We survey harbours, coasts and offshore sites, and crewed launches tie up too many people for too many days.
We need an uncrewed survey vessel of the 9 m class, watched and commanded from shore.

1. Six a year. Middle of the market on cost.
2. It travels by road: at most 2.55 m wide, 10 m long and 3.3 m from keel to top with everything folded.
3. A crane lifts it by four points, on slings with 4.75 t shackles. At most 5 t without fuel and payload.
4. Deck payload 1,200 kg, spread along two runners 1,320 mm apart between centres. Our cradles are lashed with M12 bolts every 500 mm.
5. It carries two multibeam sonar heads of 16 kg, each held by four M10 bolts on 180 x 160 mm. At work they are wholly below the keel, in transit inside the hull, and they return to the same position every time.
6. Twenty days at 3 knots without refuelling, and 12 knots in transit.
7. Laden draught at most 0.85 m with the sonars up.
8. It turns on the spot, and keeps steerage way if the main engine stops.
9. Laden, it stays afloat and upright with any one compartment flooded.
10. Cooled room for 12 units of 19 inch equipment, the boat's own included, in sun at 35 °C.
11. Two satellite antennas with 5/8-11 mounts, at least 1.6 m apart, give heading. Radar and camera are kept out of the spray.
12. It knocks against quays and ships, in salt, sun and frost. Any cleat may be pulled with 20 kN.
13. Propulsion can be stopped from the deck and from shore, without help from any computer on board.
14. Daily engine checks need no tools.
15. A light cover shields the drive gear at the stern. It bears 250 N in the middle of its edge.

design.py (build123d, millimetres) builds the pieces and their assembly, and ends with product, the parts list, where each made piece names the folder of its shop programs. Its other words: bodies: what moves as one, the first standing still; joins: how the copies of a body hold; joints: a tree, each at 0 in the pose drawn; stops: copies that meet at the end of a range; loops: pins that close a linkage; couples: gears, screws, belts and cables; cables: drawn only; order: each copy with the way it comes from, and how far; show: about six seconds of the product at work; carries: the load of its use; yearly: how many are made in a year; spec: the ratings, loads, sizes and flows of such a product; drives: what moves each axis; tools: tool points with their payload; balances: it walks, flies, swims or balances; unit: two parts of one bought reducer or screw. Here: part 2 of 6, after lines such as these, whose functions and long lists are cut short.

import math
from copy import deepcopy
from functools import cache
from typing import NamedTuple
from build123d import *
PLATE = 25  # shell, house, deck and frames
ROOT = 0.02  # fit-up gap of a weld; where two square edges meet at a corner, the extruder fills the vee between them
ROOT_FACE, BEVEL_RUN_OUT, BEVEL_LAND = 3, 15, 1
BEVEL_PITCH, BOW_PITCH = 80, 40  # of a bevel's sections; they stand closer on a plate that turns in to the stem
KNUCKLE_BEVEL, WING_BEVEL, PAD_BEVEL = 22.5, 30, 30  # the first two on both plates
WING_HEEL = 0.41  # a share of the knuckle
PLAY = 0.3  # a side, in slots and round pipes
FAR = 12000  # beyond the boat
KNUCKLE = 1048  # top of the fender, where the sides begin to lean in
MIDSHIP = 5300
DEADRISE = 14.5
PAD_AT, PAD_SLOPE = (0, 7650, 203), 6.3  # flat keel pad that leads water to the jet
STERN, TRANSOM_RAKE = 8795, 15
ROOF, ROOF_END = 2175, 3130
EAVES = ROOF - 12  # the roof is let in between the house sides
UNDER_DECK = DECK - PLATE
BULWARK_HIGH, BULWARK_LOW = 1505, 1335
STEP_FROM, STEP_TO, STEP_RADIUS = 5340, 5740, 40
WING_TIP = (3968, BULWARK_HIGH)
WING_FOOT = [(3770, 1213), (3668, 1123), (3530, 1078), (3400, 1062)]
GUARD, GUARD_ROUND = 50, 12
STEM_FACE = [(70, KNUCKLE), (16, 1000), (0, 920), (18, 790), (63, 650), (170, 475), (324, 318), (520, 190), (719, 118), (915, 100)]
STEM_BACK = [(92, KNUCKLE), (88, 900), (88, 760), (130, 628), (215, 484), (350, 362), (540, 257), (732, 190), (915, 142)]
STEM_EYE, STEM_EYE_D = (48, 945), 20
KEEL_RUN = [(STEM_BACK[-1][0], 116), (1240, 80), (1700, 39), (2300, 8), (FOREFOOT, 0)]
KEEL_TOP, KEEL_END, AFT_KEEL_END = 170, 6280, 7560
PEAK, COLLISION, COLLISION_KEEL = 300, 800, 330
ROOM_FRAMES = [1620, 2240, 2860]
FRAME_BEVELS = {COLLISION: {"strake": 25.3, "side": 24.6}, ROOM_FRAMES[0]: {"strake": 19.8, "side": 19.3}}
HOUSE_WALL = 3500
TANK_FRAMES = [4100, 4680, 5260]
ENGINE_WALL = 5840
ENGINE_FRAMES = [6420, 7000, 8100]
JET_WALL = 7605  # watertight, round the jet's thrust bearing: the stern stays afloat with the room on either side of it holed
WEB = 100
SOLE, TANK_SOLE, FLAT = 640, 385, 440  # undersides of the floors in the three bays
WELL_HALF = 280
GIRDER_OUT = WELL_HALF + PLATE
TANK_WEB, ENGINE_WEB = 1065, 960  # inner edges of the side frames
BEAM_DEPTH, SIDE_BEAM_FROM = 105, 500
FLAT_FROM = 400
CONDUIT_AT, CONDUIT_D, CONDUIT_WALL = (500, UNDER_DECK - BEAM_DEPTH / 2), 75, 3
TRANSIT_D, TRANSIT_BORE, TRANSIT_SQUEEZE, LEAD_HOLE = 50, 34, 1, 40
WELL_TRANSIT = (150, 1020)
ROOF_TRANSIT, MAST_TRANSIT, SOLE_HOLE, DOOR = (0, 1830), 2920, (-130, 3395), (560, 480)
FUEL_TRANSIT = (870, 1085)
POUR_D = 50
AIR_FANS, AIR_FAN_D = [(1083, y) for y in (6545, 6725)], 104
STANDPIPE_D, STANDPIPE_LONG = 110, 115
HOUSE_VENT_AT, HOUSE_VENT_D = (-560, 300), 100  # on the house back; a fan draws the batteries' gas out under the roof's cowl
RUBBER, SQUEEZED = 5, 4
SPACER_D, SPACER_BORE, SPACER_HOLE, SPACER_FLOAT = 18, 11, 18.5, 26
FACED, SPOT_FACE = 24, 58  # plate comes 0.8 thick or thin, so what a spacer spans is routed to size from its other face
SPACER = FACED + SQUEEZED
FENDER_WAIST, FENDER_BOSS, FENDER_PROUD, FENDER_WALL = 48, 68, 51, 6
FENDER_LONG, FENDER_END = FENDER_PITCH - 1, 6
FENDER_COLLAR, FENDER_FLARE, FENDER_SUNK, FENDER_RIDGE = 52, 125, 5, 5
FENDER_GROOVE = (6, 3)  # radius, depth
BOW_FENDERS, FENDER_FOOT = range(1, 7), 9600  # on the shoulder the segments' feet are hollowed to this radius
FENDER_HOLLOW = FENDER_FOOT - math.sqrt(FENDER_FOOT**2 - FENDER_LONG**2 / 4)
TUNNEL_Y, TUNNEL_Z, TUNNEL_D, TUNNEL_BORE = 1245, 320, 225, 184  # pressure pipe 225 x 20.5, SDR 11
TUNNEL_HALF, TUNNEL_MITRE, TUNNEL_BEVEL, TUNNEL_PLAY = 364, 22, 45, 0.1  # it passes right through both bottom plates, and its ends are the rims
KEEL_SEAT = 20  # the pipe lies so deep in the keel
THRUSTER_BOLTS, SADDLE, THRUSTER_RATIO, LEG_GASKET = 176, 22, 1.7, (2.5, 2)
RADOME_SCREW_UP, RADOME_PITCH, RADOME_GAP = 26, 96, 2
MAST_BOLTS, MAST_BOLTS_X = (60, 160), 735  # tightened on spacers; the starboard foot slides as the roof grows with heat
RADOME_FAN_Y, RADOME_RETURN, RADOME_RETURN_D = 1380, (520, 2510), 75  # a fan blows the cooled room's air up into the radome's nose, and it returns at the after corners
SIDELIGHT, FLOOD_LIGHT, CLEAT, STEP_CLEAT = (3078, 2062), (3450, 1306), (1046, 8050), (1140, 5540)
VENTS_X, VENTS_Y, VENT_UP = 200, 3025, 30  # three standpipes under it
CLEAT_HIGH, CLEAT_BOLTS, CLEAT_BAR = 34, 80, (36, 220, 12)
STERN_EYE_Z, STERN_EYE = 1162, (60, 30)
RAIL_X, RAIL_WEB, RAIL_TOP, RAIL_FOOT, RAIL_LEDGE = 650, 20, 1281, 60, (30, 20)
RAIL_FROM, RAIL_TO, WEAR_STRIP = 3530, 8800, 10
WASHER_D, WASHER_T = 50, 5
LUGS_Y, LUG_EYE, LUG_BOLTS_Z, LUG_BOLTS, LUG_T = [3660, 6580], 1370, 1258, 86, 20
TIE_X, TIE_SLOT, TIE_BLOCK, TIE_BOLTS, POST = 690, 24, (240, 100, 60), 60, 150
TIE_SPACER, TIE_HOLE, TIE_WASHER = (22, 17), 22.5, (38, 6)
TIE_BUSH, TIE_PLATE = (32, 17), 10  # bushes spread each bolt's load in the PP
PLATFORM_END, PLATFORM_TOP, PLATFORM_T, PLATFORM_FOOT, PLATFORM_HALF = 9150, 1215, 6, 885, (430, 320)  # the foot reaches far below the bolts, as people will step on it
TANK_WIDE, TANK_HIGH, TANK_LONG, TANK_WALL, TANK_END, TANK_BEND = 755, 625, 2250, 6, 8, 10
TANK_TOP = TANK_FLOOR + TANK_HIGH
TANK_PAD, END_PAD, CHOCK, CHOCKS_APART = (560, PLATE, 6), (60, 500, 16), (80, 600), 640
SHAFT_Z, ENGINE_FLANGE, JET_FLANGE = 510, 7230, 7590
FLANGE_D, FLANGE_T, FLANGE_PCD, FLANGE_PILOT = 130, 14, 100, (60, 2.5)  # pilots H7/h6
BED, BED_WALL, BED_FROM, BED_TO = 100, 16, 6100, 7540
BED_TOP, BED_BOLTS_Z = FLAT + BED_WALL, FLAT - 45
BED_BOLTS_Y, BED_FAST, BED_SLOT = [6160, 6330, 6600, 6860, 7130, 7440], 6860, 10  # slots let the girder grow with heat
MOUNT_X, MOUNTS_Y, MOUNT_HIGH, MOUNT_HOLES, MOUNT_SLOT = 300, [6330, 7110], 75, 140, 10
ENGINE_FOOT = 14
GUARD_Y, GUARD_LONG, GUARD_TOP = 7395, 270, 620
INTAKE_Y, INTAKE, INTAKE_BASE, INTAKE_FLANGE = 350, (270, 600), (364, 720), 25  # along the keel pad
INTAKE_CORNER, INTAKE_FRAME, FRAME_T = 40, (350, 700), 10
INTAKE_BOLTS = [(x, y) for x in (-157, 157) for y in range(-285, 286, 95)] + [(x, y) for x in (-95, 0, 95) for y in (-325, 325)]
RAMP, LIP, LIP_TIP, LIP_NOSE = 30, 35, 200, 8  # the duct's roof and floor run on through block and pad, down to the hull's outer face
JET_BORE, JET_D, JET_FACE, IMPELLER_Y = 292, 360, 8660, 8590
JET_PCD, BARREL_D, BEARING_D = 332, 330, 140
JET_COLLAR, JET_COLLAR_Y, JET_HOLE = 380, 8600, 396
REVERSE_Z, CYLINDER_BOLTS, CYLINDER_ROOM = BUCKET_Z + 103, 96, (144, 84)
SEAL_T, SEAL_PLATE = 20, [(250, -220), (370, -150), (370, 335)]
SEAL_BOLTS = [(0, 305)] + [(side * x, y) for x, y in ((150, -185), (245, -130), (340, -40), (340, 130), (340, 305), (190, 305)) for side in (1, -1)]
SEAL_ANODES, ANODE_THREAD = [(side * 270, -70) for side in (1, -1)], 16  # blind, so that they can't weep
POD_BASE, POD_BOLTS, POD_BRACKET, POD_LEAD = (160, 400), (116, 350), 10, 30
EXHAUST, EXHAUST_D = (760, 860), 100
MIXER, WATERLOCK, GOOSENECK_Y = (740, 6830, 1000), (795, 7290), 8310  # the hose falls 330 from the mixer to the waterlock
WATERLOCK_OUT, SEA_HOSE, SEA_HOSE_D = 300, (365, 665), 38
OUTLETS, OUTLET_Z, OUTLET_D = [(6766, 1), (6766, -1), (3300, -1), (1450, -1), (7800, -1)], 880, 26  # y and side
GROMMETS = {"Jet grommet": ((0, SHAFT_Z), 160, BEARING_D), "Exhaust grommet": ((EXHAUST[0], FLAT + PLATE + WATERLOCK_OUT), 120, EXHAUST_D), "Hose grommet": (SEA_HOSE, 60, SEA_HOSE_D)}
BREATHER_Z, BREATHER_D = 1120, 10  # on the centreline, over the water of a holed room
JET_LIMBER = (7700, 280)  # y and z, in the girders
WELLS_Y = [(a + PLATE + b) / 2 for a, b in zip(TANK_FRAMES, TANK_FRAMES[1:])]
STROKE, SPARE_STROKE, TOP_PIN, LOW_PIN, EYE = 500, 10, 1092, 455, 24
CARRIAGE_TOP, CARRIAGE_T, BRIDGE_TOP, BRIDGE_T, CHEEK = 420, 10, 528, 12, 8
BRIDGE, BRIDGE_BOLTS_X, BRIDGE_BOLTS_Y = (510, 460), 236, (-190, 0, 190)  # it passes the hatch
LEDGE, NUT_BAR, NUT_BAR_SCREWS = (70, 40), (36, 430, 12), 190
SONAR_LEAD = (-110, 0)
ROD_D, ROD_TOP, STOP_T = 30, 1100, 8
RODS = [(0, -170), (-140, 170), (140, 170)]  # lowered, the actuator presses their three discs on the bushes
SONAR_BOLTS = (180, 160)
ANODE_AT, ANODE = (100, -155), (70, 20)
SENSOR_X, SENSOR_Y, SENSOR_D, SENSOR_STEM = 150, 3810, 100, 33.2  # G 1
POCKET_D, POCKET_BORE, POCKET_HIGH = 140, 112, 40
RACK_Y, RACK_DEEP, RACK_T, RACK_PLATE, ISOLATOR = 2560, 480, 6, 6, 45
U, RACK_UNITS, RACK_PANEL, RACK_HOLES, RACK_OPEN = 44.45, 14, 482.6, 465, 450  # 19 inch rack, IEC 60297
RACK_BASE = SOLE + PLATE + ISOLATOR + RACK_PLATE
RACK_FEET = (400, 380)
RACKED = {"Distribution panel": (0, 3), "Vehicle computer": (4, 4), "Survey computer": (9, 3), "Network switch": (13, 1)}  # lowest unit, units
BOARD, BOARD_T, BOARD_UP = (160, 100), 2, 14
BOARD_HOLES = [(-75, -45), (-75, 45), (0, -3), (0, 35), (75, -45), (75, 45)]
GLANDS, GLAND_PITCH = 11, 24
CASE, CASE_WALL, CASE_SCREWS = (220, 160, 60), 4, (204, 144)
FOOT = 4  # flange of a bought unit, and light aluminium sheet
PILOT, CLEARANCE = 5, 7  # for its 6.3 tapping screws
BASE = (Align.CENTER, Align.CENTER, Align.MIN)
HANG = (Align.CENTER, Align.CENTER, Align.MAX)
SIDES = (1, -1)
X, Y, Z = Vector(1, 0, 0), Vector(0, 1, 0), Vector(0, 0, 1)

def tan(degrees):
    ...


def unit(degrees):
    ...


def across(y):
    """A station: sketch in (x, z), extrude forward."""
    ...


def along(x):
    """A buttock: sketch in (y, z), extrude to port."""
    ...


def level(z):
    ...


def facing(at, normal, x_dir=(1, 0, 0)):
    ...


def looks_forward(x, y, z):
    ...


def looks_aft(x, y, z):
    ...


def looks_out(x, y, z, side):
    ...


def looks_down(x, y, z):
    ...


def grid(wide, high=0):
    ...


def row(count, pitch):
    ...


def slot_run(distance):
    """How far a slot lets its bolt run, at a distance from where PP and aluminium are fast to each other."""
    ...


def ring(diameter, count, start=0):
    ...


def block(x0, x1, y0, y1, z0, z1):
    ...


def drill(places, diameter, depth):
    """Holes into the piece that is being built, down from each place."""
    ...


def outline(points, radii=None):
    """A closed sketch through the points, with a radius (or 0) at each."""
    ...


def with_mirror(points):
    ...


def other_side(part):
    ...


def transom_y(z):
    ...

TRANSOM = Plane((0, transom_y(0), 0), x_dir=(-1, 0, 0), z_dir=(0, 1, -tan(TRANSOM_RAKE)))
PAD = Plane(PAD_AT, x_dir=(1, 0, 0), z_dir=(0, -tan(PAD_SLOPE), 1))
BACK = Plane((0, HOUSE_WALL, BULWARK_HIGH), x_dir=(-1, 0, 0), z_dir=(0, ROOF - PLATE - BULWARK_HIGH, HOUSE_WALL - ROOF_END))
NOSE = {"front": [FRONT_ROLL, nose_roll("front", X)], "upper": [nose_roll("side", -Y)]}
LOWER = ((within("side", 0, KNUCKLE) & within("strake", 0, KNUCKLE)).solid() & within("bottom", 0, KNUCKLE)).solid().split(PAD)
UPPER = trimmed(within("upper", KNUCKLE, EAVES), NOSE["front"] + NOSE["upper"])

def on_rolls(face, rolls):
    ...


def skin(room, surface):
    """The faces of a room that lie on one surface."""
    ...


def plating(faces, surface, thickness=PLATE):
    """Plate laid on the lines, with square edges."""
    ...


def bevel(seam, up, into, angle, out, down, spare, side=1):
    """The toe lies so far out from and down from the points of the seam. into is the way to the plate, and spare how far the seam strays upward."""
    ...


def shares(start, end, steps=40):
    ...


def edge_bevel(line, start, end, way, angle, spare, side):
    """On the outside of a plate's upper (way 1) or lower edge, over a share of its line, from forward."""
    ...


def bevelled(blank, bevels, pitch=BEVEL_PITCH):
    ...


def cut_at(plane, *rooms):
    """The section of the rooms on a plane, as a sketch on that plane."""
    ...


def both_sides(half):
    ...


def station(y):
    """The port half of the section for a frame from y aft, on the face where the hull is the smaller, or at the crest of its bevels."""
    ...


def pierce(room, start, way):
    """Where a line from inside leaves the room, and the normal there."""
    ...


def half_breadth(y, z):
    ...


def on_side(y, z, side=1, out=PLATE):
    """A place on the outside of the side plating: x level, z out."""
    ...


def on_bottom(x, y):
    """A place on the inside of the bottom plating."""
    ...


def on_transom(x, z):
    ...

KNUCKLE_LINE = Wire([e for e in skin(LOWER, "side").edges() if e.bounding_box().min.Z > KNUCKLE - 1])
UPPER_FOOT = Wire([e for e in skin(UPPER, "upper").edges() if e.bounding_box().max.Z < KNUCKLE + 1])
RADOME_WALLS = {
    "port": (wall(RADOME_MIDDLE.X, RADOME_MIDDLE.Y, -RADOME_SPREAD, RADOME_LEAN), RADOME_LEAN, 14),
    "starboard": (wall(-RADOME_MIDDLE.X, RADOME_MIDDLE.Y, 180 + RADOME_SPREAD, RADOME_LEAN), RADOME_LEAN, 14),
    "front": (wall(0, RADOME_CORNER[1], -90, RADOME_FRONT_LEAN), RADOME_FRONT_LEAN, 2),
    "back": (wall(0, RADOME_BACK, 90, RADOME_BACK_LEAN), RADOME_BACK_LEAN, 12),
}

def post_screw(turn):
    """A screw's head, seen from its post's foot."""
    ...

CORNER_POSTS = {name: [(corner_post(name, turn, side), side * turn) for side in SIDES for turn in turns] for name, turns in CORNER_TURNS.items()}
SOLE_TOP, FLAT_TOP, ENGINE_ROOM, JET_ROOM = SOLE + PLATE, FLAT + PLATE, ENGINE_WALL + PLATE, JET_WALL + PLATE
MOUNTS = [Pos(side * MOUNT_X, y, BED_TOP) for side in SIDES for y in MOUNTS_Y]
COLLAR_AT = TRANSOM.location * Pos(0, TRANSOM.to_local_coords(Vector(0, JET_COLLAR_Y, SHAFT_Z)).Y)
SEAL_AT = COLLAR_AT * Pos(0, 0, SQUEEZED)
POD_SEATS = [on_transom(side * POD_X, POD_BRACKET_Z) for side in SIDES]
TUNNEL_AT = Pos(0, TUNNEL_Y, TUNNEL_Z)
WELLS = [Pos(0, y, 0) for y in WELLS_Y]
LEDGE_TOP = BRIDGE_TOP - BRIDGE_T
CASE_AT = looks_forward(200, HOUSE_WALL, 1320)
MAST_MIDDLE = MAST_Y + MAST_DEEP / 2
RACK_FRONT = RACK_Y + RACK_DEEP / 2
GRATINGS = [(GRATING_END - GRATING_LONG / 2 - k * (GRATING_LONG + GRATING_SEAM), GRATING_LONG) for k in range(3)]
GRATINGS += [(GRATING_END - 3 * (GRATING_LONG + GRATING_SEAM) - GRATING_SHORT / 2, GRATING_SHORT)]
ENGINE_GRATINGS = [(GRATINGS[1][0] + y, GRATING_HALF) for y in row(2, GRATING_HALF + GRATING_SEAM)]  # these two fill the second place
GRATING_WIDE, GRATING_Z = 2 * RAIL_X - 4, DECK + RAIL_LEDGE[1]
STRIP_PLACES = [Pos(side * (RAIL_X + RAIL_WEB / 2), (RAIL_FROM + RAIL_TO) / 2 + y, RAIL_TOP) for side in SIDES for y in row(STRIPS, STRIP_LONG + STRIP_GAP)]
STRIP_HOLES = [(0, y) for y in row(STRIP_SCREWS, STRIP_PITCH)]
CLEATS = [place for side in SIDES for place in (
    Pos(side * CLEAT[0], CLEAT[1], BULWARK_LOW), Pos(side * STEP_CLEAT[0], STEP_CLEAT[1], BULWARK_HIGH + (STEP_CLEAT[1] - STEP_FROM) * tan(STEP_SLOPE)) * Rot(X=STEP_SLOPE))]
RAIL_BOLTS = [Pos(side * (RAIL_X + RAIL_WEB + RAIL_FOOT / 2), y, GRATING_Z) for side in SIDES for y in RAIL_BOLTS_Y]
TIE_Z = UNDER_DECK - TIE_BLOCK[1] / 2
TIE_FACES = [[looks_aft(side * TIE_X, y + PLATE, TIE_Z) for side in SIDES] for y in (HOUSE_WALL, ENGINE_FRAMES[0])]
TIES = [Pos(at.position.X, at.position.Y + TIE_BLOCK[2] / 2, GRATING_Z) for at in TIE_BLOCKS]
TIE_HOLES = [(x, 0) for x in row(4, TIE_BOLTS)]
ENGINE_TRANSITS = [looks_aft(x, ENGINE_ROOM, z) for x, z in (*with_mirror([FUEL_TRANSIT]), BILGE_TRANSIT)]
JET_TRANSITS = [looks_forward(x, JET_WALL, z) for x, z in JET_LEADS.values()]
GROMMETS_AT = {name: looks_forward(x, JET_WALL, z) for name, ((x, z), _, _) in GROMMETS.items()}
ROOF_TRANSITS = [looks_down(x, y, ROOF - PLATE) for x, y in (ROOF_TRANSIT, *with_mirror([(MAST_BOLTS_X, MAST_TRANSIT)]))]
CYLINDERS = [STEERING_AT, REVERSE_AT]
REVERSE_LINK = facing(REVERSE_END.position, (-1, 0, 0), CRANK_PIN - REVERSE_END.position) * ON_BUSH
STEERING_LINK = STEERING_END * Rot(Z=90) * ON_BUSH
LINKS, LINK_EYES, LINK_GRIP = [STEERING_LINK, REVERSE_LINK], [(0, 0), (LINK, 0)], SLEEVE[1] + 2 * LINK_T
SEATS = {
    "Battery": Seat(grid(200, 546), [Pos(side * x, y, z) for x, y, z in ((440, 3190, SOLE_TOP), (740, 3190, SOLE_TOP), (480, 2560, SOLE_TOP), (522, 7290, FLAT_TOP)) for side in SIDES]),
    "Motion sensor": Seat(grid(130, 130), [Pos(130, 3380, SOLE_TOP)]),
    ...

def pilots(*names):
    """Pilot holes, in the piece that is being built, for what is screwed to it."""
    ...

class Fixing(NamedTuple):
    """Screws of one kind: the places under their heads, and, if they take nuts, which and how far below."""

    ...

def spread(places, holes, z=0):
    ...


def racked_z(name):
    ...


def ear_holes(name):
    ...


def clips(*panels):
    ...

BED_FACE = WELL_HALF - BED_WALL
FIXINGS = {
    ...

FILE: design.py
    "Stern anode": Fixing("Short bolt", spread([SEAL_AT], SEAL_ANODES, SEAL_T + ANODE[1])),
    "Tailpipe": Fixing("Tailpipe screw", spread([looks_aft(0, JET_FACE, SHAFT_Z)], ring(JET_PCD, 8, 22.5), FLANGE_T)),
    "Steering link": Fixing("Bolt", spread([STEERING_LINK * Rot(X=180)], LINK_EYES, LINK_GRIP / 2), "Nut", LINK_GRIP),
    "Reverse link": Fixing("Bolt", spread([REVERSE_LINK], LINK_EYES, LINK_GRIP / 2), "Nut", LINK_GRIP),
    "Bed": Fixing("Bed bolt", [looks_out(side * BED_FACE, y, BED_BOLTS_Z, -side) for side in SIDES for y in BED_BOLTS_Y], "Nut", BED_WALL + PLATE + WASHER_T),
    "Mount": Fixing("Mount bolt", spread(MOUNTS, grid(0, MOUNT_HOLES), 5)),
    "Engine": Fixing("", [mount * looks_down(0, 0, MOUNT_HIGH) for mount in MOUNTS], "Large nut", ENGINE_FOOT),
    "Engine flange": Fixing("Short bolt", spread([looks_aft(0, ENGINE_FLANGE, SHAFT_Z)], ring(FLANGE_PCD, 4, 45), FLANGE_T)),
    "Jet flange": Fixing("Short bolt", spread([looks_forward(0, JET_FLANGE, SHAFT_Z)], ring(FLANGE_PCD, 4, 45), FLANGE_T)),
    "Shaft guard": Fixing("Guard screw", spread([Pos(0, GUARD_Y, BED_TOP)], grid(2 * MOUNT_X, GUARD_LONG - 60), FOOT)),
    "Pod": Fixing("Bed bolt", spread(POD_SEATS, grid(*POD_BOLTS), SQUEEZED + POD_BRACKET), "Nut", POD_BRACKET + SPACER + WASHER_T),
    "Thruster": Fixing("Bed bolt", spread([TUNNEL_AT], grid(THRUSTER_BOLTS), TUNNEL_D / 2 + SADDLE)),
    "Rack": Fixing("Short bolt", spread([Pos(0, RACK_Y, RACK_BASE)], grid(*RACK_FEET))),
    **{name: Fixing("Rack screw", spread([looks_aft(0, RACK_FRONT, racked_z(name))], ear_holes(name), 3)) for name in RACKED},
    "Earth": Fixing("Rack screw", [looks_forward(-RACK_HOLES / 2, RACK_Y - RACK_DEEP / 2, racked_z("Network switch") + ear_holes("Network switch")[-1][1])]),
    "Board": Fixing("Board screw", spread([CASE_AT], BOARD_HOLES, BOARD_UP + BOARD_T)),
    "Controller lid": Fixing("Lid screw", spread([CASE_AT], grid(*CASE_SCREWS), CASE[2] + CASE_WALL)),
    "Sonar": Fixing("Short bolt", spread(WELLS, grid(*SONAR_BOLTS), CARRIAGE_TOP)),
    "Anode": Fixing("Short bolt", spread(WELLS, [ANODE_AT], CARRIAGE_TOP + ANODE[1])),
    "Guide rod": Fixing("Short bolt", spread([well * looks_down(0, 0, CARRIAGE_TOP - CARRIAGE_T) for well in WELLS], [(x, -y) for x, y in RODS])),
    "Stop disc": Fixing("Short bolt", spread(WELLS, RODS, ROD_TOP + STOP_T)),
    "Bridge": Fixing("Rail bolt", spread(WELLS, [(side * BRIDGE_BOLTS_X, y) for side in SIDES for y in BRIDGE_BOLTS_Y], BRIDGE_TOP)),
    "Low pin": Fixing("Pin bolt", [looks_aft(0, y + EYE / 2 + CHEEK, LOW_PIN) for y in WELLS_Y], "Pin nut", EYE + 2 * CHEEK),
    "Top pin": Fixing("Pin bolt", [looks_aft(0, y + EYE / 2 + CHEEK, TOP_PIN) for y in WELLS_Y], "Pin nut", EYE + 2 * CHEEK),
    "Rail": Fixing("Rail bolt", spread(RAIL_BOLTS, [(0, 0)], WASHER_T)),
    "Tie": Fixing("Tie bolt", spread(TIES, [(0, 0)], TIE_WASHER[1]), grip=TIE_WASHER[1] + GRATING_Z - UNDER_DECK),
    "Wall block": Fixing("Block bolt", spread(TIE_FACES[0], TIE_HOLES, TIE_BLOCK[2]), "Large nut", TIE_BLOCK[2] + PLATE + TIE_PLATE),
    "Post block": Fixing("Post bolt", spread(TIE_FACES[1], TIE_HOLES, TIE_BLOCK[2]), "Large nut", 2 * TIE_BLOCK[2] + PLATE),
    "Cleat": Fixing("Cleat screw", spread(CLEATS, grid(0, CLEAT_BOLTS), CLEAT_HIGH)),
    "Wear strip": Fixing("Strip screw", spread(STRIP_PLACES, STRIP_HOLES, WEAR_STRIP)),
    "Lifting lug": Fixing("Lug bolt", spread([looks_out(side * RAIL_X, y, LUG_BOLTS_Z, -side) for side in SIDES for y in LUGS_Y], grid(LUG_BOLTS)), "Large nut", RAIL_WEB + LUG_T),
    "Grating": Fixing("Cap screw", clips(GRATINGS[0], *GRATINGS[2:])),
    "Engine grating": Fixing("Wing screw", clips(*ENGINE_GRATINGS)),
    "Platform": Fixing("Long bolt", [on_transom(x, PLATFORM_FOOT + 200) * Pos(0, 0, PLATFORM_T) for x in row(4, 240)], "Nut", PLATFORM_T + PLATE + WASHER_T),
    "Mast": Fixing("Bolt", spread([looks_down(side * MAST_BOLTS_X, MAST_MIDDLE, ROOF - PLATE) for side in SIDES], grid(*MAST_BOLTS), WASHER_T)),
    "Radome": Fixing("Radome screw", [plane.location * Pos(x, RADOME_SCREW_UP) for plane, _, count in RADOME_WALLS.values() for x in row(count, RADOME_PITCH)]
                     + [foot * post_screw(turn) for posts in CORNER_POSTS.values() for foot, turn in posts]),
}


def heads(*names):
    return [head for name in names for head in FIXINGS[name].heads]


def through(diameter, *names):
    """Clearance holes for bolts, in the piece that is being built."""
    for name in names:
        drill(heads(name), diameter, (FIXINGS[name].grip or 2 * PLATE) + 1)


def nuts_of(fixing):
    return [head * Pos(0, 0, -fixing.grip) * Rot(X=180) for head in fixing.heads]


def washers_of(*names):
    """The large washers between the nuts and the PP."""
    return [head * Pos(0, 0, -FIXINGS[name].grip) for name in names for head in heads(name)]


def spacers_of(*names):
    """The spacers that stand on those washers."""
    return [washer * Pos(0, 0, WASHER_T) for washer in washers_of(*names)]


def fasteners(piece):
    """(fixing, place) of each copy of a screw or nut."""
    return [(name, place) for name, f in FIXINGS.items() for place in (f.heads if f.screw == piece else nuts_of(f) if f.nut == piece else [])]


def places(piece):
    return [place for _, place in fasteners(piece)]


# Sockets and hose tails of the bought units, in each unit's own coordinates: place, way out, diameter
FALL = Vector(0, 1, -1).normalized()
SOCKETS = {
    "Battery": [((x, 200, 230), Z, 24) for x in (-80, 80)],
    "Motion sensor": [((0, 0, 120), Z, 16)],
    "Climate unit": [((200, 80, 330), Z, 18), ((-130, 0, 330), Z, 100), ((130, 0, 330), Z, 100), ((-60, 140, 22), Y, 14)],
    "Contactor box": [((x, -150, 70), -Y, 24) for x in row(6, 56)] + [((x, -20, 140), Z, 24) for x in (-160, -115)] + [((x, 70, 140), Z, 24) for x in (-100, -60, 120)]
    + [((-200, 60, 70), -X, 24), ((200, 60, 70), X, 16), ((60, -20, 140), Z, 16), ((20, 70, 140), Z, 14)],
    "Pod box": [((x, 0, 100), Z, 24) for x in row(5, 54)] + [((side * 160, 0, 50), X * side, 30) for side in SIDES],
    "Shutdown box": [((x, y, 70), Z, 14) for y in (-30, 30) for x in row(5, 40)] + [((x, -75, 35), -Y, 14) for x in row(5, 40)] + [((-110, y, 35), -X, 14) for y in row(2, 40)],
    "Float switch": [((0, 45, 25), Y, 12)],
    "House fan": [((-62, 0, 100), -X, 12)],
    "Stop receiver": [((x, 0, 60), Z, 14) for x in row(4, 36)],
    "Stop aerial": [((0, 45, 25), Y, 12)],
    "Jet intake": [((0, 8450, SHAFT_Z + BARREL_D / 2), Z, 10)],
    "Extinguisher": [((0, 200, 90), Y, 12)],
    "Damper": [((0, 186, 140), Z, 12)],
    "Level sender": [((0, 30, 16), Y, 12)],
    "Gooseneck": [((0, 130, 380), Y, EXHAUST_D), ((0, -125, 223), Vector(0, -1, tan(TRANSOM_RAKE)).normalized(), EXHAUST_D)],
    "Inverter": [((165, 40, 70), X, 24), ((0, 0, 140), Z, 18), *(((x, -60, 140), Z, 12) for x in (-60, 60))],
    "Controller case": [((x, way * CASE[1] / 2, 22), Y * way, 18) for way in (-1, 1) for x in row(6, GLAND_PITCH)][:GLANDS],
    "Bilge pump": [((0, 65, 55), Y, 25), ((30, 65, 80), Y, 14)],
    "Fuel filter": [((x, 120, 65), Y, 14) for x in (25, -25)],
    "Fuel valve": [((14, 30, 40), Y, 14), ((-14, 30, 40), Y, 14), ((0, 0, 70), Z, 14), ((0, -30, 40), -Y, 12)],
    "Fuse block": [((x, 0, 50), Z, 22) for x in row(7, 28)],
    "Start battery": [((0, y, 250), Z, 22) for y in (-120, 120)],
    "Power pack": [((x, 150, 190), Y, 16) for x in row(4, 34)] + [((x, 150, 230), Y, 12) for x in row(2, 60)] + [((0, -60, 180), Z, 20), ((0, 90, 250), Z, 14)],
    "Strainer": [((0, 70, 170), Y, 38), ((-70, 0, 170), -X, 38)],
    "Waterlock": [((MIXER[0] - WATERLOCK[0], -175, 250), -FALL, EXHAUST_D), ((EXHAUST[0] - WATERLOCK[0], 145, WATERLOCK_OUT), Y, EXHAUST_D)],
    "Seacock": [((0, 0, 150), Z, SEA_HOSE_D), ((0, -110, 120), Z, 12)],
    "Echo sounder": [((0, 0, PLATE + 35), Z, 16)],
    "Tank pickup": [((0, 26, FUEL_TRANSIT[1] - TANK_TOP), Y, 14)],
    "Air fan": [((-62, 0, 100), -X, 16)],
    "Radar": [((0, -235, 60), -Y, 18)],
    "Camera": [((0, 45, 30), Y, 14)],
    "Transponder": [((-60, 0, 40), -X, 12), ((60, 0, 30), X, 12)],
    "Modem": [((60, 0, 40), X, 12), ((-60, 0, 30), -X, 12)],
    **{name: [((0, -22, 30), -Y, 12)] for name in ("VHF aerial", "Radio aerial")},
    **{name: [((x, 0, 3), Z, 16) for x in row(11, 40)] + [((x, -40, 3), Z, 16) for x in (-180, -140, -100) if name == "Distribution panel"] for name in RACKED},
    "Cylinder": [((0, -205, 22), Z, 14), ((0, -62, 22), Z, 14), ((0, -228, 0), -Y, 12)],
    "Thruster motor": [((x, 64, 370), Y, 22) for x in (-18, 18)] + [((0, 66, 300), Y, 14)],
    "Actuator": [((80, -38, 1030), -Y, 14)],
    "Sonar": [((*SONAR_LEAD, CARRIAGE_TOP - CARRIAGE_T), Z, 24)],
    "Engine": [((-250, 6720, 660), -X, 20), ((-165, 6800, 790), -X, 20), ((-215, 6480, 850), -X, 16), ((-215, 6580, 780), -X, 14), ((-315, 6240, 800), -X, 22),
               ((230, 6560, 635), X, 38), (MIXER, FALL, EXHAUST_D), ((-125, 6330, 960), -X, 12), ((125, 6330, 960), X, 12)],
}
TAIL = 22


# ---------------------------------------------------------------- shell
def prism(shape):
    """A side view, run right across the boat."""
    with BuildPart() as bar:
        with BuildSketch(Plane.YZ):
            add(shape)
        extrude(amount=1400, both=True)
    return bar.part


SHELL = LOWER.split(along(PLATE / 2))


@cache
def bottom_plate():
    wells = block(-1, WELL_HALF, TANK_FRAMES[0], TANK_FRAMES[-1] + PLATE, -50, 300)
    return plating(skin(SHELL, "bottom").cut(wells), "bottom")


def sounder_hole(side):
    """Square to the plate, and so placed that a plumb sounder passes its middle."""
    return on_bottom(side * (SENSOR_X - PLATE / 2 * unit(DEADRISE)[1]), SENSOR_Y)


def port_bottom_blank():
    plate = bottom_plate()
    with BuildPart() as bottom:
        add(plate)
        drill([sounder_hole(1)], POCKET_BORE, PLATE)
        drill(SEATS["Seacock"].places, 48.5, PLATE)
        pilots("Seacock")
    return bottom.part


def starboard_bottom_blank():
    plate = other_side(bottom_plate())
    with BuildPart() as bottom:
        add(plate)
        drill([sounder_hole(-1)], POCKET_BORE, PLATE)
    return bottom.part


def tunnel_hole(side):
    """Straight athwartships, so that the pipe bears on the plate's whole thickness all round: place, diameter and depth."""
    return TUNNEL_AT * looks_out(side * (TUNNEL_HALF + TUNNEL_D), 0, 0, side), TUNNEL_D + TUNNEL_PLAY, TUNNEL_HALF + TUNNEL_D - PLATE


def bored_bottom(blank, side):
    place, diameter, depth = tunnel_hole(side)
    with BuildPart() as bottom:
        add(blank)
        drill([place], diameter, depth)
    return bottom.part


def make_port_bottom():
    return bored_bottom(port_bottom_blank(), 1)


def make_starboard_bottom():
    return bored_bottom(starboard_bottom_blank(), -1)


PAD_PLAN = cut_at(Plane(PAD.location * Pos(0, INTAKE_Y)), LOWER.split(across(KEEL_END), Keep.BOTTOM))


def pad_blank():
    plan = both_sides(PAD_PLAN)
    with BuildPart() as pad:
        with BuildSketch():
            add(plan)
            Rectangle(*INTAKE, mode=Mode.SUBTRACT)
        extrude(amount=-PLATE)
        drill(spread([Pos()], INTAKE_BOLTS), SPACER_HOLE, PLATE)
    return pad.part


def pad_bevels():
    """Both long edges, on the outside"""
    edge = Wire([e for e in PAD_PLAN.edges() if e.center().X > 1 and abs((e % 0.5).Y) > 0.5])
    seam = [edge @ t - Z * PLATE for t in shares(0, 1)]
    return [bevel(seam, -Z, -X, 90 - PAD_BEVEL, 0, PLATE - ROOT_FACE, 1, side) for side in SIDES]


def make_keel_pad():
    """About the middle of the intake, on its inner face."""
    plate = bevelled(pad_blank(), pad_bevels())
    with BuildPart() as pad:
        add(plate)
        with BuildSketch(level(-PLATE)):
            RectangleRounded(*(size + 2 * PLAY for size in INTAKE_FRAME), INTAKE_CORNER + PLAY)  # the intake frame lies flush
        extrude(amount=FRAME_T, mode=Mode.SUBTRACT)
    return pad.part


@cache
def make_port_strake():
    return plating(skin(SHELL, "strake"), "strake")


def make_starboard_strake():
    return other_side(make_port_strake())

def side_plate(side):
    plate = plating(skin(SHELL, "side"), "side")
    plate = plate if side > 0 else other_side(plate)
    outlets = [on_side(y, OUTLET_Z, side, PLATE + 2) for y, where in OUTLETS if where == side]
    with BuildPart() as topside:
        add(plate)
        drill(outlets, OUTLET_D + 2 * PLAY, 2 * PLATE)
    return topside.part


def side_bevels(side):
    return [edge_bevel(KNUCKLE_LINE, 0, 1, 1, KNUCKLE_BEVEL, 1, side)]


def make_port_side():
    return bevelled(side_plate(1), side_bevels(1), BOW_PITCH)


def make_starboard_side():
    return bevelled(side_plate(-1), side_bevels(-1), BOW_PITCH)


def wing_edge(shift=0):
    """The house side's aft end: from the wing's tip down to the fender."""
    tip, start, middle, end, heel = [(y + shift, z - shift) for y, z in (WING_TIP, *WING_FOOT)]
    return [Line(tip, start), ThreePointArc(start, middle, end), Polyline(end, heel, (heel[0], KNUCKLE - 50))]


def wing_bevel(into, side):
    """On the inside, so that the outside keeps its sharp line; house side and bulwark are welded together on the bench"""
    edge = Wire([*wing_edge()[:2], Line(*WING_FOOT[-2:])])
    seam, normals = zip(*(pierce(UPPER, (1, p.X, p.Y), X) for p in (edge @ t for t in shares(0, 1))))
    return bevel(seam, -sum(normals, Vector()).normalized(), into, 90 - WING_BEVEL, 0, PLATE - ROOT_FACE, 2.5, side)


def house_bevels(side):
    return [edge_bevel(UPPER_FOOT, 0, WING_HEEL + 0.01, -1, KNUCKLE_BEVEL, 1, side), wing_bevel(-Y, side)]


def bulwark_bevels(side):
    return [edge_bevel(UPPER_FOOT, WING_HEEL - 0.01, 1, -1, KNUCKLE_BEVEL, 1, side), wing_bevel(Y, side)]


SHEER = [(STEP_FROM, BULWARK_HIGH), (STEP_TO, BULWARK_LOW), (STERN + 100, BULWARK_LOW)]


def house_plate():
    with BuildSketch() as view:
        with BuildLine():
            edge = wing_edge()
            Polyline(edge[-1] @ 1, (0, KNUCKLE - 50), (0, ROOF), (ROOF_END - 26, ROOF), WING_TIP)
        make_face()
    plate = plating(skin(UPPER, "upper") & prism(view.sketch), "upper")
    lamps = [on_side(*at, out=PLATE + 2) for at in (SIDELIGHT, FLOOD_LIGHT)]
    with BuildPart() as side:
        add(plate)
        pilots("Port light", "Flood light")
        drill(lamps, 12, 2 * PLATE)  # for the lamps' leads
    return side.part


@cache
def make_port_house_side():
    return bevelled(house_plate(), house_bevels(1))


def make_starboard_house_side():
    return other_side(make_port_house_side())


def bulwark_plate():
    with BuildSketch() as view:
        with BuildLine():
            edge = wing_edge(ROOT)
            Polyline(edge[-1] @ 1, (MIDSHIP - 200, KNUCKLE - 50), (MIDSHIP - 100, KNUCKLE + 0.1), (SHEER[-1][0], KNUCKLE + 1.7), *SHEER[::-1], edge[0] @ 0)
        make_face()
    return plating(skin(UPPER, "upper") & prism(view.sketch), "upper")


@cache
def make_port_bulwark():
    return bevelled(bulwark_plate(), bulwark_bevels(1))


def make_starboard_bulwark():
    return other_side(make_port_bulwark())


def make_house_front():
    half = plating(Shell([f for f in UPPER.faces() if f.normal_at().Y < -0.1 and on_rolls(f, NOSE["front"])]), "front")
    with BuildPart() as front:
        add(half)
        mirror(about=Plane.YZ)
    return front.part


def make_roof():
    plan = both_sides(cut_at(level(EAVES), UPPER.split(across(ROOF_END))))
    with BuildPart() as roof:
        with BuildSketch(level(ROOF - PLATE)):
            add(plan)
            with Locations(*[(x, VENTS_Y) for x in row(3, VENTS_X)]):
                Circle(STANDPIPE_D / 2 + ROOT, mode=Mode.SUBTRACT)
            with Locations(*[(x - MAST_BOLTS_X, y + MAST_MIDDLE) for x, y in grid(*MAST_BOLTS)]):
                SlotCenterToCenter(slot_run(2 * MAST_BOLTS_X), SPACER_HOLE, mode=Mode.SUBTRACT)
            with Locations((0, RADOME_FAN_Y)):
                Circle(AIR_FAN_D / 2, mode=Mode.SUBTRACT)
            with Locations(*with_mirror([RADOME_RETURN])):
                Circle(RADOME_RETURN_D / 2, mode=Mode.SUBTRACT)
        extrude(amount=PLATE)
        drill(ROOF_TRANSITS, TRANSIT_D, PLATE)
        pilots("Radar shelf", "Camera", "Transponder", "Modem", "VHF aerial", "Radio aerial", "Stop aerial", "House fan")
        drill(spread([Pos(MAST_BOLTS_X, MAST_MIDDLE, ROOF)], grid(*MAST_BOLTS)), SPACER_HOLE, PLATE)
    return roof.part


def make_house_back():
    view = both_sides(cut_at(BACK, UPPER.split(level(BULWARK_HIGH + ROOT)).split(level(ROOF - PLATE), Keep.BOTTOM)))
    with BuildPart() as back:
        with BuildSketch(BACK):
            add(view)
        extrude(amount=PLATE)
        with BuildSketch(*SEATS["Door"].places):
            RectangleRounded(*DOOR, 50)
        extrude(amount=-PLATE, mode=Mode.SUBTRACT)
        pilots("Door", "Stop button", "House vent")
        drill(SEATS["House vent"].places, HOUSE_VENT_D + 2 * PLAY, PLATE)
        drill(SEATS["Stop button"].places, 12, PLATE)
    return back.part


def cylinder_spots(depth=0):
    """Where the cylinders' axes lie, so deep in the seal plate, from the middle of the jet's collar."""
    spots = [(SEAL_AT.inverse() * at * Pos(0, depth / unit(TRANSOM_RAKE)[0], 0)).position for at in CYLINDERS]
    return [(spot.X, spot.Y) for spot in spots]


def jet_openings():
    """Room for the jet and its two cylinders, which touch only the seal plate."""
    with BuildSketch() as holes:
        Circle(JET_HOLE / 2)
        with Locations(*cylinder_spots()):
            SlotOverall(*CYLINDER_ROOM, rotation=90)
    return holes.sketch


def transom_blank():
    """About the jet's axis, on its outer face."""
    view = both_sides(cut_at(TRANSOM, LOWER, UPPER.split(level(UNDER_DECK - PLATE * unit(TRANSOM_RAKE)[1] - ROOT), Keep.BOTTOM)))
    holes = COLLAR_AT * jet_openings()
    with BuildPart() as transom:
        with BuildSketch(TRANSOM):
            add(view)
        extrude(amount=-PLATE)
        extrude(holes, PLATE, -TRANSOM.z_dir, mode=Mode.SUBTRACT)
        drill(spread([COLLAR_AT], SEAL_BOLTS), SPACER_FLOAT, PLATE)
        drill(SEATS["Exhaust outlet"].places, EXHAUST_D + 2, PLATE)
        drill(POD_SEATS, POD_LEAD, PLATE)
        drill(spread(POD_SEATS, grid(*POD_BOLTS)), SPACER_HOLE, PLATE)
        pilots("Exhaust outlet", "Pod box")
        through(11, "Platform")
    return COLLAR_AT.inverse() * transom.part


def spot_faces():
    """On the transom's inner face, under the washers of seal plate and pods."""
    return spread([Pos()], SEAL_BOLTS, -FACED) + spread([COLLAR_AT.inverse() * seat for seat in POD_SEATS], grid(*POD_BOLTS), -FACED)


def make_transom():
    blank = transom_blank()
    with BuildPart() as transom:
        add(blank)
        drill(spot_faces(), SPOT_FACE, PLATE)
    return transom.part


def make_stem_guard():
    with BuildPart() as guard:
        with BuildSketch(along(-GUARD / 2)):
            with BuildLine():
                Spline(*STEM_FACE)
                Line(STEM_FACE[-1], STEM_BACK[-1])
                Spline(*STEM_BACK)
                Line(STEM_BACK[0], STEM_FACE[0])
            make_face()
            with Locations(STEM_EYE):
                Circle(STEM_EYE_D / 2, mode=Mode.SUBTRACT)
        extrude(amount=GUARD)
        fillet(guard.edges().group_by(SortBy.LENGTH, tol_digits=1)[-1], GUARD_ROUND)
    return guard.part


def stern_eye_place(side):
    """On the aft edge of a bulwark: x along that edge, y aft, z through the plate."""
    corner, out = pierce(UPPER, (1, transom_y(STERN_EYE_Z) - 0.001, STERN_EYE_Z), X)
    middle = corner + out * PLATE / 2
    out = Vector(side * out.X, out.Y, out.Z)
    return facing((side * middle.X, middle.Y, middle.Z), out, TRANSOM.z_dir.cross(out))


def make_stern_eye():
    with BuildPart() as eye:
        with BuildSketch():
            Circle(STERN_EYE[0])
            Circle(STERN_EYE[1], mode=Mode.SUBTRACT)
            split(bisect_by=across(ROOT), keep=Keep.BOTTOM)
        extrude(amount=PLATE / 2, both=True)
    return eye.part


def thruster_holes():
    """Down through the tunnel's crown, for the thruster's shaft and its two bolts"""
    drill([Pos(0, 0, TUNNEL_D / 2)], 24, TUNNEL_D / 2)
    drill([Pos(x, 0, TUNNEL_D / 2) for x in row(2, THRUSTER_BOLTS)], 11, TUNNEL_D / 2)


def make_tunnel():
    with BuildPart() as pipe:
        with BuildSketch(Plane.YZ):
            Circle(TUNNEL_D / 2)
            Circle(TUNNEL_BORE / 2, mode=Mode.SUBTRACT)
        extrude(amount=2 * TUNNEL_HALF, both=True)
        for side in SIDES:
            split(bisect_by=Plane((side * TUNNEL_HALF, 0, 0), z_dir=(side, -tan(TUNNEL_MITRE), -tan(TUNNEL_BEVEL))), keep=Keep.BOTTOM)
        thruster_holes()
    return pipe.part


def fender_body(inset=0, extra=0):
    """A half spool whose collars are flattened and grooved; inset gives the forming tool."""
    end, collar = FENDER_LONG / 2 + extra, FENDER_LONG / 2 - FENDER_COLLAR
    rise = FENDER_BOSS - FENDER_WAIST
    bend = (FENDER_FLARE**2 + rise**2) / (4 * rise)
    turn = math.degrees(math.asin(FENDER_FLARE / 2 / bend))
    with BuildPart() as body:
        with BuildSketch(level(-FENDER_SUNK)):
            with BuildLine():
                waist = Line((0, FENDER_WAIST - inset), (collar - FENDER_FLARE, FENDER_WAIST - inset))
                hollow = JernArc(waist @ 1, waist % 1, bend + inset, turn)
                crown = JernArc(hollow @ 1, hollow % 1, bend - inset, -turn)
                Polyline(crown @ 1, (end, FENDER_BOSS - inset), (end, 0), (0, 0), waist @ 0)
            make_face()
            mirror(about=Plane.YZ)
        revolve(axis=Axis((0, 0, -FENDER_SUNK), X))
        for side in SIDES:
            split(bisect_by=Plane((0, 0, FENDER_PROUD), z_dir=(0, side * tan(FENDER_RIDGE), 1)).offset(-inset), keep=Keep.BOTTOM)
        with Locations((0, 0, FENDER_PROUD + FENDER_GROOVE[0] - FENDER_GROOVE[1])):
            Cylinder(FENDER_GROOVE[0] + inset, 2 * end, rotation=(0, 90, 0), mode=Mode.SUBTRACT)
        split(bisect_by=level(-FENDER_SUNK + 1 if extra else 0))
    return body.part


@cache
def make_fender():
    return (fender_body() - fender_body(FENDER_WALL, 20)).solid()


def make_bow_fender():
    shell = make_fender()
    with BuildPart() as fender:
        add(shell)
        with BuildSketch(across(0)):
            with Locations((0, FENDER_HOLLOW - FENDER_FOOT)):
                Circle(FENDER_FOOT)
        extrude(amount=FENDER_BOSS + 1, both=True, mode=Mode.SUBTRACT)
    return fender.part


def make_fender_end():
    collar = fender_body().faces().sort_by(Axis.X)[-1]
    with BuildPart() as end:
        extrude(collar.moved(Pos(-FENDER_LONG / 2, 0, 0)), FENDER_END)
    return end.part


# ---------------------------------------------------------------- framing
def make_fore_keel():
    end, saddle = TANK_FRAMES[0], TUNNEL_Z - TUNNEL_D / 2 + KEEL_SEAT
    with BuildPart() as keel:
        with BuildSketch(along(-PLATE / 2)):
            with BuildLine():
                Spline(*STEM_BACK)
                Line(STEM_BACK[-1], KEEL_RUN[0])
                Spline(*KEEL_RUN)
                Polyline(KEEL_RUN[-1], (end, 0), (end, KEEL_TOP), (TUNNEL_Y + 320, KEEL_TOP), (TUNNEL_Y + 100, saddle), (TUNNEL_Y - 140, saddle),
                         (COLLISION + 60, COLLISION_KEEL), (COLLISION - 40, COLLISION_KEEL), (470, 470), (260, 720), (240, KNUCKLE), STEM_BACK[0])
            make_face()
            with Locations((TUNNEL_Y, TUNNEL_Z)):
                Circle(TUNNEL_D / 2 + ROOT, mode=Mode.SUBTRACT)
        extrude(amount=PLATE)
    return keel.part


def make_aft_keel():
    start, end = TANK_FRAMES[-1] + PLATE, AFT_KEEL_END
    on_pad = [(y, PAD_AT[2] + (y - PAD_AT[1]) * tan(PAD_SLOPE) - ROOT) for y in (KEEL_END - ROOT, end)]
    with BuildPart() as keel:
        with BuildSketch(along(-PLATE / 2)):
            with BuildLine():
                run = TangentArc((start, 0), (on_pad[0][0], on_pad[0][1] - PLATE), tangent=(1, 0))
                Polyline(run @ 1, *on_pad, (end, on_pad[1][1] + 30), (ENGINE_FRAMES[0], KEEL_TOP), (start, KEEL_TOP), run @ 0)
            make_face()
        extrude(amount=PLATE)
    return keel.part


def bulkhead(y, top, keel, opening=None, holes=()):
    """A plate right across the hull, slotted over the keel. holes: (x, z, diameter), on both sides."""
    half = station(y)
    with BuildPart() as plate:
        with BuildSketch(across(y)):
            add(half)
            Rectangle(FAR, 2 * top, mode=Mode.INTERSECT)
            Rectangle(PLATE + 2 * PLAY, 2 * keel, mode=Mode.SUBTRACT)
            if opening:
                add(opening, mode=Mode.SUBTRACT)
            for x, z, diameter in holes:
                with Locations((x, z)):
                    Circle(diameter / 2, mode=Mode.SUBTRACT)
            mirror(about=Plane.YZ)
        extrude(amount=-PLATE)
    return plate.part


def frame_bevels(y):
    bevels, wide = [], PLATE - ROOT_FACE
    for surface, angle in FRAME_BEVELS[y].items():
        crest = Wire((skin(SHELL, surface) & Face.make_rect(2 * FAR, 2 * FAR, across(y + wide))).edges())
        ends = sorted((crest @ 0, crest @ 1), key=lambda end: end.Z)
        bevels += [bevel(ends, Y.cross(ends[1] - ends[0]).normalized(), Y, angle, wide, wide * tan(angle), 1, side) for side in SIDES]
    return bevels


def collision_blank():
    return bulkhead(COLLISION, ROOF, COLLISION_KEEL, holes=[(60, 1750, POUR_D)])  # vents


def make_collision_bulkhead():
    return bevelled(collision_blank(), frame_bevels(COLLISION))


def make_peak_flat():
    plan = both_sides(cut_at(level(KNUCKLE - PLATE), LOWER & block(0, FAR, PEAK, COLLISION, 0, ROOF)))
    with BuildPart() as plate:
        with BuildSketch(level(KNUCKLE - PLATE)):
            add(plan)
            with Locations((0, COLLISION - 150)):
                Circle(POUR_D / 2, mode=Mode.SUBTRACT)  # for pouring the foam
        extrude(amount=PLATE)
    return plate.part


def web_edge(y):
    return round(half_breadth(y, KNUCKLE - 1)) - WEB


def room_frame(y):
    edge = web_edge(y)
    opening = outline([(-1, SOLE), (edge, SOLE), (edge, KNUCKLE + 1), (-1, KNUCKLE + 1)])
    return bulkhead(y, KNUCKLE, KEEL_TOP, opening)


def arch(y):
    half, under = cut_at(across(y), UPPER.split(level(ROOF - PLATE), Keep.BOTTOM)), ROOF - PLATE - 80
    opening = outline([(-100, KNUCKLE - 1), (web_edge(y), KNUCKLE - 1), (round(half_breadth(y, under)) - WEB, under), (-100, under)], [0, 0, 100])
    with BuildPart() as plate:
        with BuildSketch(across(y)):
            add(half)
            add(opening, mode=Mode.SUBTRACT)
            mirror(about=Plane.YZ)
        extrude(amount=-PLATE)
    return plate.part


def room_frame_a_blank():
    plate = room_frame(ROOM_FRAMES[0])
    with BuildPart() as frame:
        add(plate)
        pilots("Bilge pump")
    return frame.part


def make_room_frame_a():
    return bevelled(room_frame_a_blank(), frame_bevels(ROOM_FRAMES[0]))


def make_room_frame_b():
    return room_frame(ROOM_FRAMES[1])


def make_room_frame_c():
    return room_frame(ROOM_FRAMES[2])


def make_arch_a():
    return arch(ROOM_FRAMES[0])


def make_arch_b():
    return arch(ROOM_FRAMES[1])


def make_arch_c():
    return arch(ROOM_FRAMES[2])


def make_house_wall():
    plate = bulkhead(HOUSE_WALL, BULWARK_HIGH, KEEL_TOP, holes=[(*CONDUIT_AT, CONDUIT_D + 2 * ROOT), (*WELL_TRANSIT, TRANSIT_D)])
    with BuildPart() as wall_:
        add(plate)
        pilots("Contactor box", "Inverter", "Controller case", "Stop receiver", "Bilge pump")
        through(TIE_BUSH[0] + 2 * PLAY, "Wall block")
    return wall_.part


def make_engine_wall():
    plate = bulkhead(ENGINE_WALL, UNDER_DECK, KEEL_TOP, holes=[(*CONDUIT_AT, CONDUIT_D + 2 * ROOT)])
    with BuildPart() as wall_:
        add(plate)
        drill(ENGINE_TRANSITS, TRANSIT_D, PLATE)
        pilots("Service panel", "Fuel filter", "Fuel valve", "Fuse block", "Shutdown box", "Extinguisher", "Bilge pump", "Float switch")
    return wall_.part


def make_jet_wall():
    """Slotted over the girders"""
    slot = outline([(WELL_HALF - PLAY, 0), (GIRDER_OUT + PLAY, 0), (GIRDER_OUT + PLAY, FLAT), (WELL_HALF - PLAY, FLAT)])
    plate = bulkhead(JET_WALL, UNDER_DECK, KEEL_TOP, slot)
    with BuildPart() as wall_:
        add(plate)
        drill(JET_TRANSITS, TRANSIT_D, PLATE)
        for name, (_, hole, _) in GROMMETS.items():
            drill([GROMMETS_AT[name]], hole, PLATE)
        drill([looks_forward(0, JET_WALL, BREATHER_Z)], BREATHER_D, PLATE)
        pilots("Bilge pump", "Float switch")
    return wall_.part


def half_frame(y, floor, web, hole):
    """A floor and a side web, outboard of the girder."""
    half = station(y)
    opening = outline([(0, floor), (web, floor), (web, ROOF), (0, ROOF)], [0, 10])
    with BuildPart() as plate:
        with BuildSketch(across(y)):
            add(half)
            with Locations((GIRDER_OUT, UNDER_DECK)):
                Rectangle(FAR, FAR, align=(Align.MIN, Align.MAX), mode=Mode.INTERSECT)
            add(opening, mode=Mode.SUBTRACT)
            with Locations((GIRDER_OUT + 80, floor - hole)):
                Circle(25, mode=Mode.SUBTRACT)  # limber hole
        extrude(amount=-PLATE)
    return plate.part


def make_tank_frame_a():
    return half_frame(TANK_FRAMES[0], TANK_SOLE, TANK_WEB, 195)


def make_tank_frame_b():
    return half_frame(TANK_FRAMES[1], TANK_SOLE, TANK_WEB, 195)


def make_tank_frame_c():
    return half_frame(TANK_FRAMES[2], TANK_SOLE, TANK_WEB, 195)


def make_engine_frame_a():
    return half_frame(ENGINE_FRAMES[0], FLAT, ENGINE_WEB, 220)


def make_engine_frame_b():
    return half_frame(ENGINE_FRAMES[1], FLAT, ENGINE_WEB, 180)


def make_engine_frame_d():
    return half_frame(ENGINE_FRAMES[2], FLAT + 60, ENGINE_WEB, 145)


def girder_view(y0, y1, top):
    return cut_at(along(GIRDER_OUT), LOWER.split(TRANSOM.offset(-PLATE), Keep.BOTTOM)) & outline([(y0, 0), (y1, 0), (y1, top), (y0, top)])


@cache
def make_port_well_side():
    y0 = HOUSE_WALL + PLATE
    view = girder_view(y0, ENGINE_WALL, KNUCKLE) + outline([(y0, SOLE), (ENGINE_WALL, SOLE), (ENGINE_WALL, UNDER_DECK), (y0, UNDER_DECK)])
    with BuildPart() as side:
        with BuildSketch(along(GIRDER_OUT)):
            add(view)
            with Locations((y0 + 200, 180), (ENGINE_WALL - 200, 180)):
                Circle(25, mode=Mode.SUBTRACT)  # limber holes
        extrude(amount=-PLATE)
    return side.part


def make_starboard_well_side():
    return other_side(make_port_well_side())


def make_aft_well_wall():
    view = outline(with_mirror([(0, 0), (WELL_HALF, WELL_HALF * tan(DEADRISE)), (WELL_HALF, UNDER_DECK)]))
    with BuildPart() as plate:
        with BuildSketch(across(0)):
            add(view)
        extrude(amount=-PLATE)
    return plate.part


def make_well_wall():
    blank = make_aft_well_wall()
    with BuildPart() as plate:
        add(blank)
        drill([looks_forward(x, 0, z) for x, z in with_mirror([WELL_TRANSIT])], TRANSIT_D, PLATE)
    return plate.part


def make_girder():
    view = girder_view(ENGINE_ROOM, STERN, FLAT)
    with BuildPart() as girder:
        with BuildSketch(along(GIRDER_OUT)):
            add(view)
            with Locations((ENGINE_ROOM + 120, 200), JET_LIMBER):
                Circle(25, mode=Mode.SUBTRACT)  # limber holes
            with Locations(*[(y, BED_BOLTS_Z) for y in BED_BOLTS_Y if y != BED_FAST]):
                SlotCenterToCenter(BED_SLOT, SPACER_HOLE, mode=Mode.SUBTRACT)
        extrude(amount=-PLATE)
        drill([looks_out(GIRDER_OUT, BED_FAST, BED_BOLTS_Z, 1)], SPACER_HOLE, PLATE)
    return girder.part


def beam(x0, x1, conduit=False):
    with BuildPart() as bar:
        with BuildSketch(across(0)):
            with Locations((x0, UNDER_DECK)):
                Rectangle(x1 - x0, BEAM_DEPTH, align=(Align.MIN, Align.MAX))
            if conduit:
                with Locations(CONDUIT_AT):
                    Circle(CONDUIT_D / 2 + PLAY, mode=Mode.SUBTRACT)
        extrude(amount=-PLATE)
    return bar.part


def make_tank_beam():
    return beam(GIRDER_OUT, TANK_WEB, conduit=True)


def make_side_beam():
    return beam(SIDE_BEAM_FROM, ENGINE_WEB)


def make_post():
    """A side beam with a leg, which hangs the floor of the first engine frame from an aft lifting lug."""
    top = make_side_beam()
    with BuildPart() as post:
        add(top)
        with BuildSketch(across(0)):
            with Locations((TIE_X, FLAT_TOP)):
                Rectangle(POST, UNDER_DECK - FLAT_TOP, align=(Align.CENTER, Align.MIN))
        extrude(amount=-PLATE)
        fillet(post.edges().filter_by(Axis.Y).group_by(Axis.Z)[1].sort_by(Axis.X)[1:3], 40)
        drill(spread([looks_forward(TIE_X, 0, TIE_Z)], TIE_HOLES), TIE_BUSH[0] + 2 * PLAY, PLATE)
    return post.part


def make_conduit():
    with BuildPart() as pipe:
        with BuildSketch(across(HOUSE_WALL - 20)):
            Circle(CONDUIT_D / 2)
            Circle(CONDUIT_D / 2 - CONDUIT_WALL, mode=Mode.SUBTRACT)
        extrude(amount=HOUSE_WALL - ENGINE_ROOM - 40)
    return pipe.part


def make_standpipe():
    """Keeps rain and spray out of an air hole."""
    with BuildPart() as pipe:
        with BuildSketch():
            Circle(STANDPIPE_D / 2)
            Circle(AIR_FAN_D / 2, mode=Mode.SUBTRACT)
        extrude(amount=STANDPIPE_LONG)
    return pipe.part


def intake_ring(outside, corner, hole, play=0, ends=row(2, INTAKE[1])):
    """What lies round the intake's opening, with a hole for each bolt."""
    with BuildSketch() as shape:
        RectangleRounded(*outside, corner)
        with Locations((0, sum(ends) / 2)):
            Rectangle(INTAKE[0] + 2 * play, ends[1] - ends[0] + 2 * play, mode=Mode.SUBTRACT)
        with Locations(*INTAKE_BOLTS):
            Circle(hole / 2, mode=Mode.SUBTRACT)
    return shape.sketch


def intake_block(thickness):
    shape = intake_ring(INTAKE_BASE, 20, SPACER_HOLE)
    with BuildPart() as plate:
        with BuildSketch(level(FACED)):
            add(shape)
        extrude(amount=-thickness)
    return plate.part


def make_intake_block():
    return intake_block(FACED)


def ramp_y(z):
    """Where the duct's roof lies, so high over the keel pad."""
    return -INTAKE[1] / 2 + (z + PLATE) / tan(RAMP)


def lip_y(z):
    """And its floor."""
    return LIP_TIP + (z + PLATE) / tan(LIP)


RAMP_SECTION = [(ramp_y(-PLATE), -PLATE), (ramp_y(FACED), FACED), (ramp_y(-PLATE), FACED)]
LIP_SECTION = [(LIP_TIP, -PLATE), (INTAKE[1] / 2, -PLATE), (INTAKE[1] / 2, FACED), (lip_y(FACED), FACED)]


def across_intake(section):
    with BuildPart() as bar:
        with BuildSketch(Plane.YZ):
            add(section)
        extrude(amount=INTAKE[0] / 2, both=True)
    return bar.part


def make_intake_ramp():
    return across_intake(outline(RAMP_SECTION))


def make_intake_lip():
    return across_intake(outline(LIP_SECTION, [LIP_NOSE]))


def make_sensor_seat():
    """A plumb pocket, mitred to the deadrise."""
    with BuildPart() as seat:
        with BuildSketch(level(POCKET_HIGH)):
            Circle(POCKET_D / 2)
            Circle(POCKET_BORE / 2, mode=Mode.SUBTRACT)
        extrude(amount=-2 * POCKET_HIGH)
        split(bisect_by=Plane((0, 0, 0), z_dir=(-tan(DEADRISE), 0, 1)))
    return seat.part


def make_sensor_cap():
    return disc(POCKET_D, PLATE, SENSOR_STEM + 2 * PLAY)


def make_ledge():
    """Carries one side of an elevator's bridge."""
    with BuildPart() as ledge:
        with Locations((WELL_HALF - LEDGE[0] / 2, 0, LEDGE_TOP)):
            Box(LEDGE[0], BRIDGE[1] + 40, LEDGE[1], align=HANG)
        drill([Pos(BRIDGE_BOLTS_X, y, LEDGE_TOP) for y in BRIDGE_BOLTS_Y], 11, LEDGE[1])
        drill(spread([looks_down(BRIDGE_BOLTS_X, 0, LEDGE_TOP - LEDGE[1])], SEATS["Nut bar"].holes), PILOT, 15)
    return ledge.part


def make_sole():
    edge = [(web_edge(y) - 5, y + dy) for y in ROOM_FRAMES for dy in (0, PLATE)] + [(TANK_WEB - 70, HOUSE_WALL)]
    plan = outline(with_mirror(edge))
    with BuildPart() as sole:
        with BuildSketch(level(SOLE)):
            add(plan)
            with Locations(SOLE_HOLE):
                RectangleRounded(220, 150, 30, mode=Mode.SUBTRACT)  # over the bilge pump
            with Locations(*[(0, ROOM_FRAMES[0] + 110), (0, ROOM_FRAMES[1] + 55)]):
                Circle(POUR_D / 2, mode=Mode.SUBTRACT)  # for pouring the foam
        extrude(amount=PLATE)
        pilots("Battery", "Motion sensor", "Climate unit", "Isolator")
    return sole.part


def make_tank_sole():
    with BuildPart() as plate:
        with BuildSketch(level(TANK_SOLE)):
            with Locations((GIRDER_OUT, HOUSE_WALL + PLATE)):
                Rectangle(TANK_WIDE - 10, ENGINE_WALL - HOUSE_WALL - PLATE, align=(Align.MIN, Align.MIN))
        extrude(amount=PLATE)
    return plate.part


def make_chock():
    with BuildPart() as chock:
        Box(*CHOCK, PLATE, align=BASE)
    return chock.part


def make_tank_pad():
    with BuildPart() as pad:
        Box(*TANK_PAD, align=BASE)
    return pad.part


def make_end_pad():
    with BuildPart() as pad:
        Box(*END_PAD, align=BASE)
    return pad.part


def flat(side, *carried):
    with BuildPart() as plate:
        with BuildSketch(level(FLAT)):
            with Locations((side * (FLAT_FROM + ENGINE_WEB - 15) / 2, ENGINE_ROOM)):
                Rectangle(ENGINE_WEB - 15 - FLAT_FROM, JET_WALL - ENGINE_ROOM, align=(Align.CENTER, Align.MIN))
        extrude(amount=PLATE)
        pilots(*carried)
    return plate.part


def make_port_flat():
    return flat(1, "Strainer", "Waterlock", "Battery")


def make_starboard_flat():
    return flat(-1, "Start battery", "Power pack", "Battery")


# ---------------------------------------------------------------- deck and bulwarks
def between_bulwarks(inner, top, thickness):
    """The plan of a plate that reaches from x = inner out to the leaning side. top(y) is its height."""
    start, end = HOUSE_WALL + PLATE, transom_y(top(STERN) - thickness) - 1
    stations = [start + (end - start) * k / 30 for k in range(31)]
    edge = [(min(half_breadth(y, top(y) - down) for down in (0, thickness)) - ROOT, y) for y in stations]
    with BuildSketch() as plan:
        with BuildLine():
            Spline(*edge)
            Polyline(edge[-1], (inner, end), (inner, start), edge[0])
        make_face()
    return plan.sketch
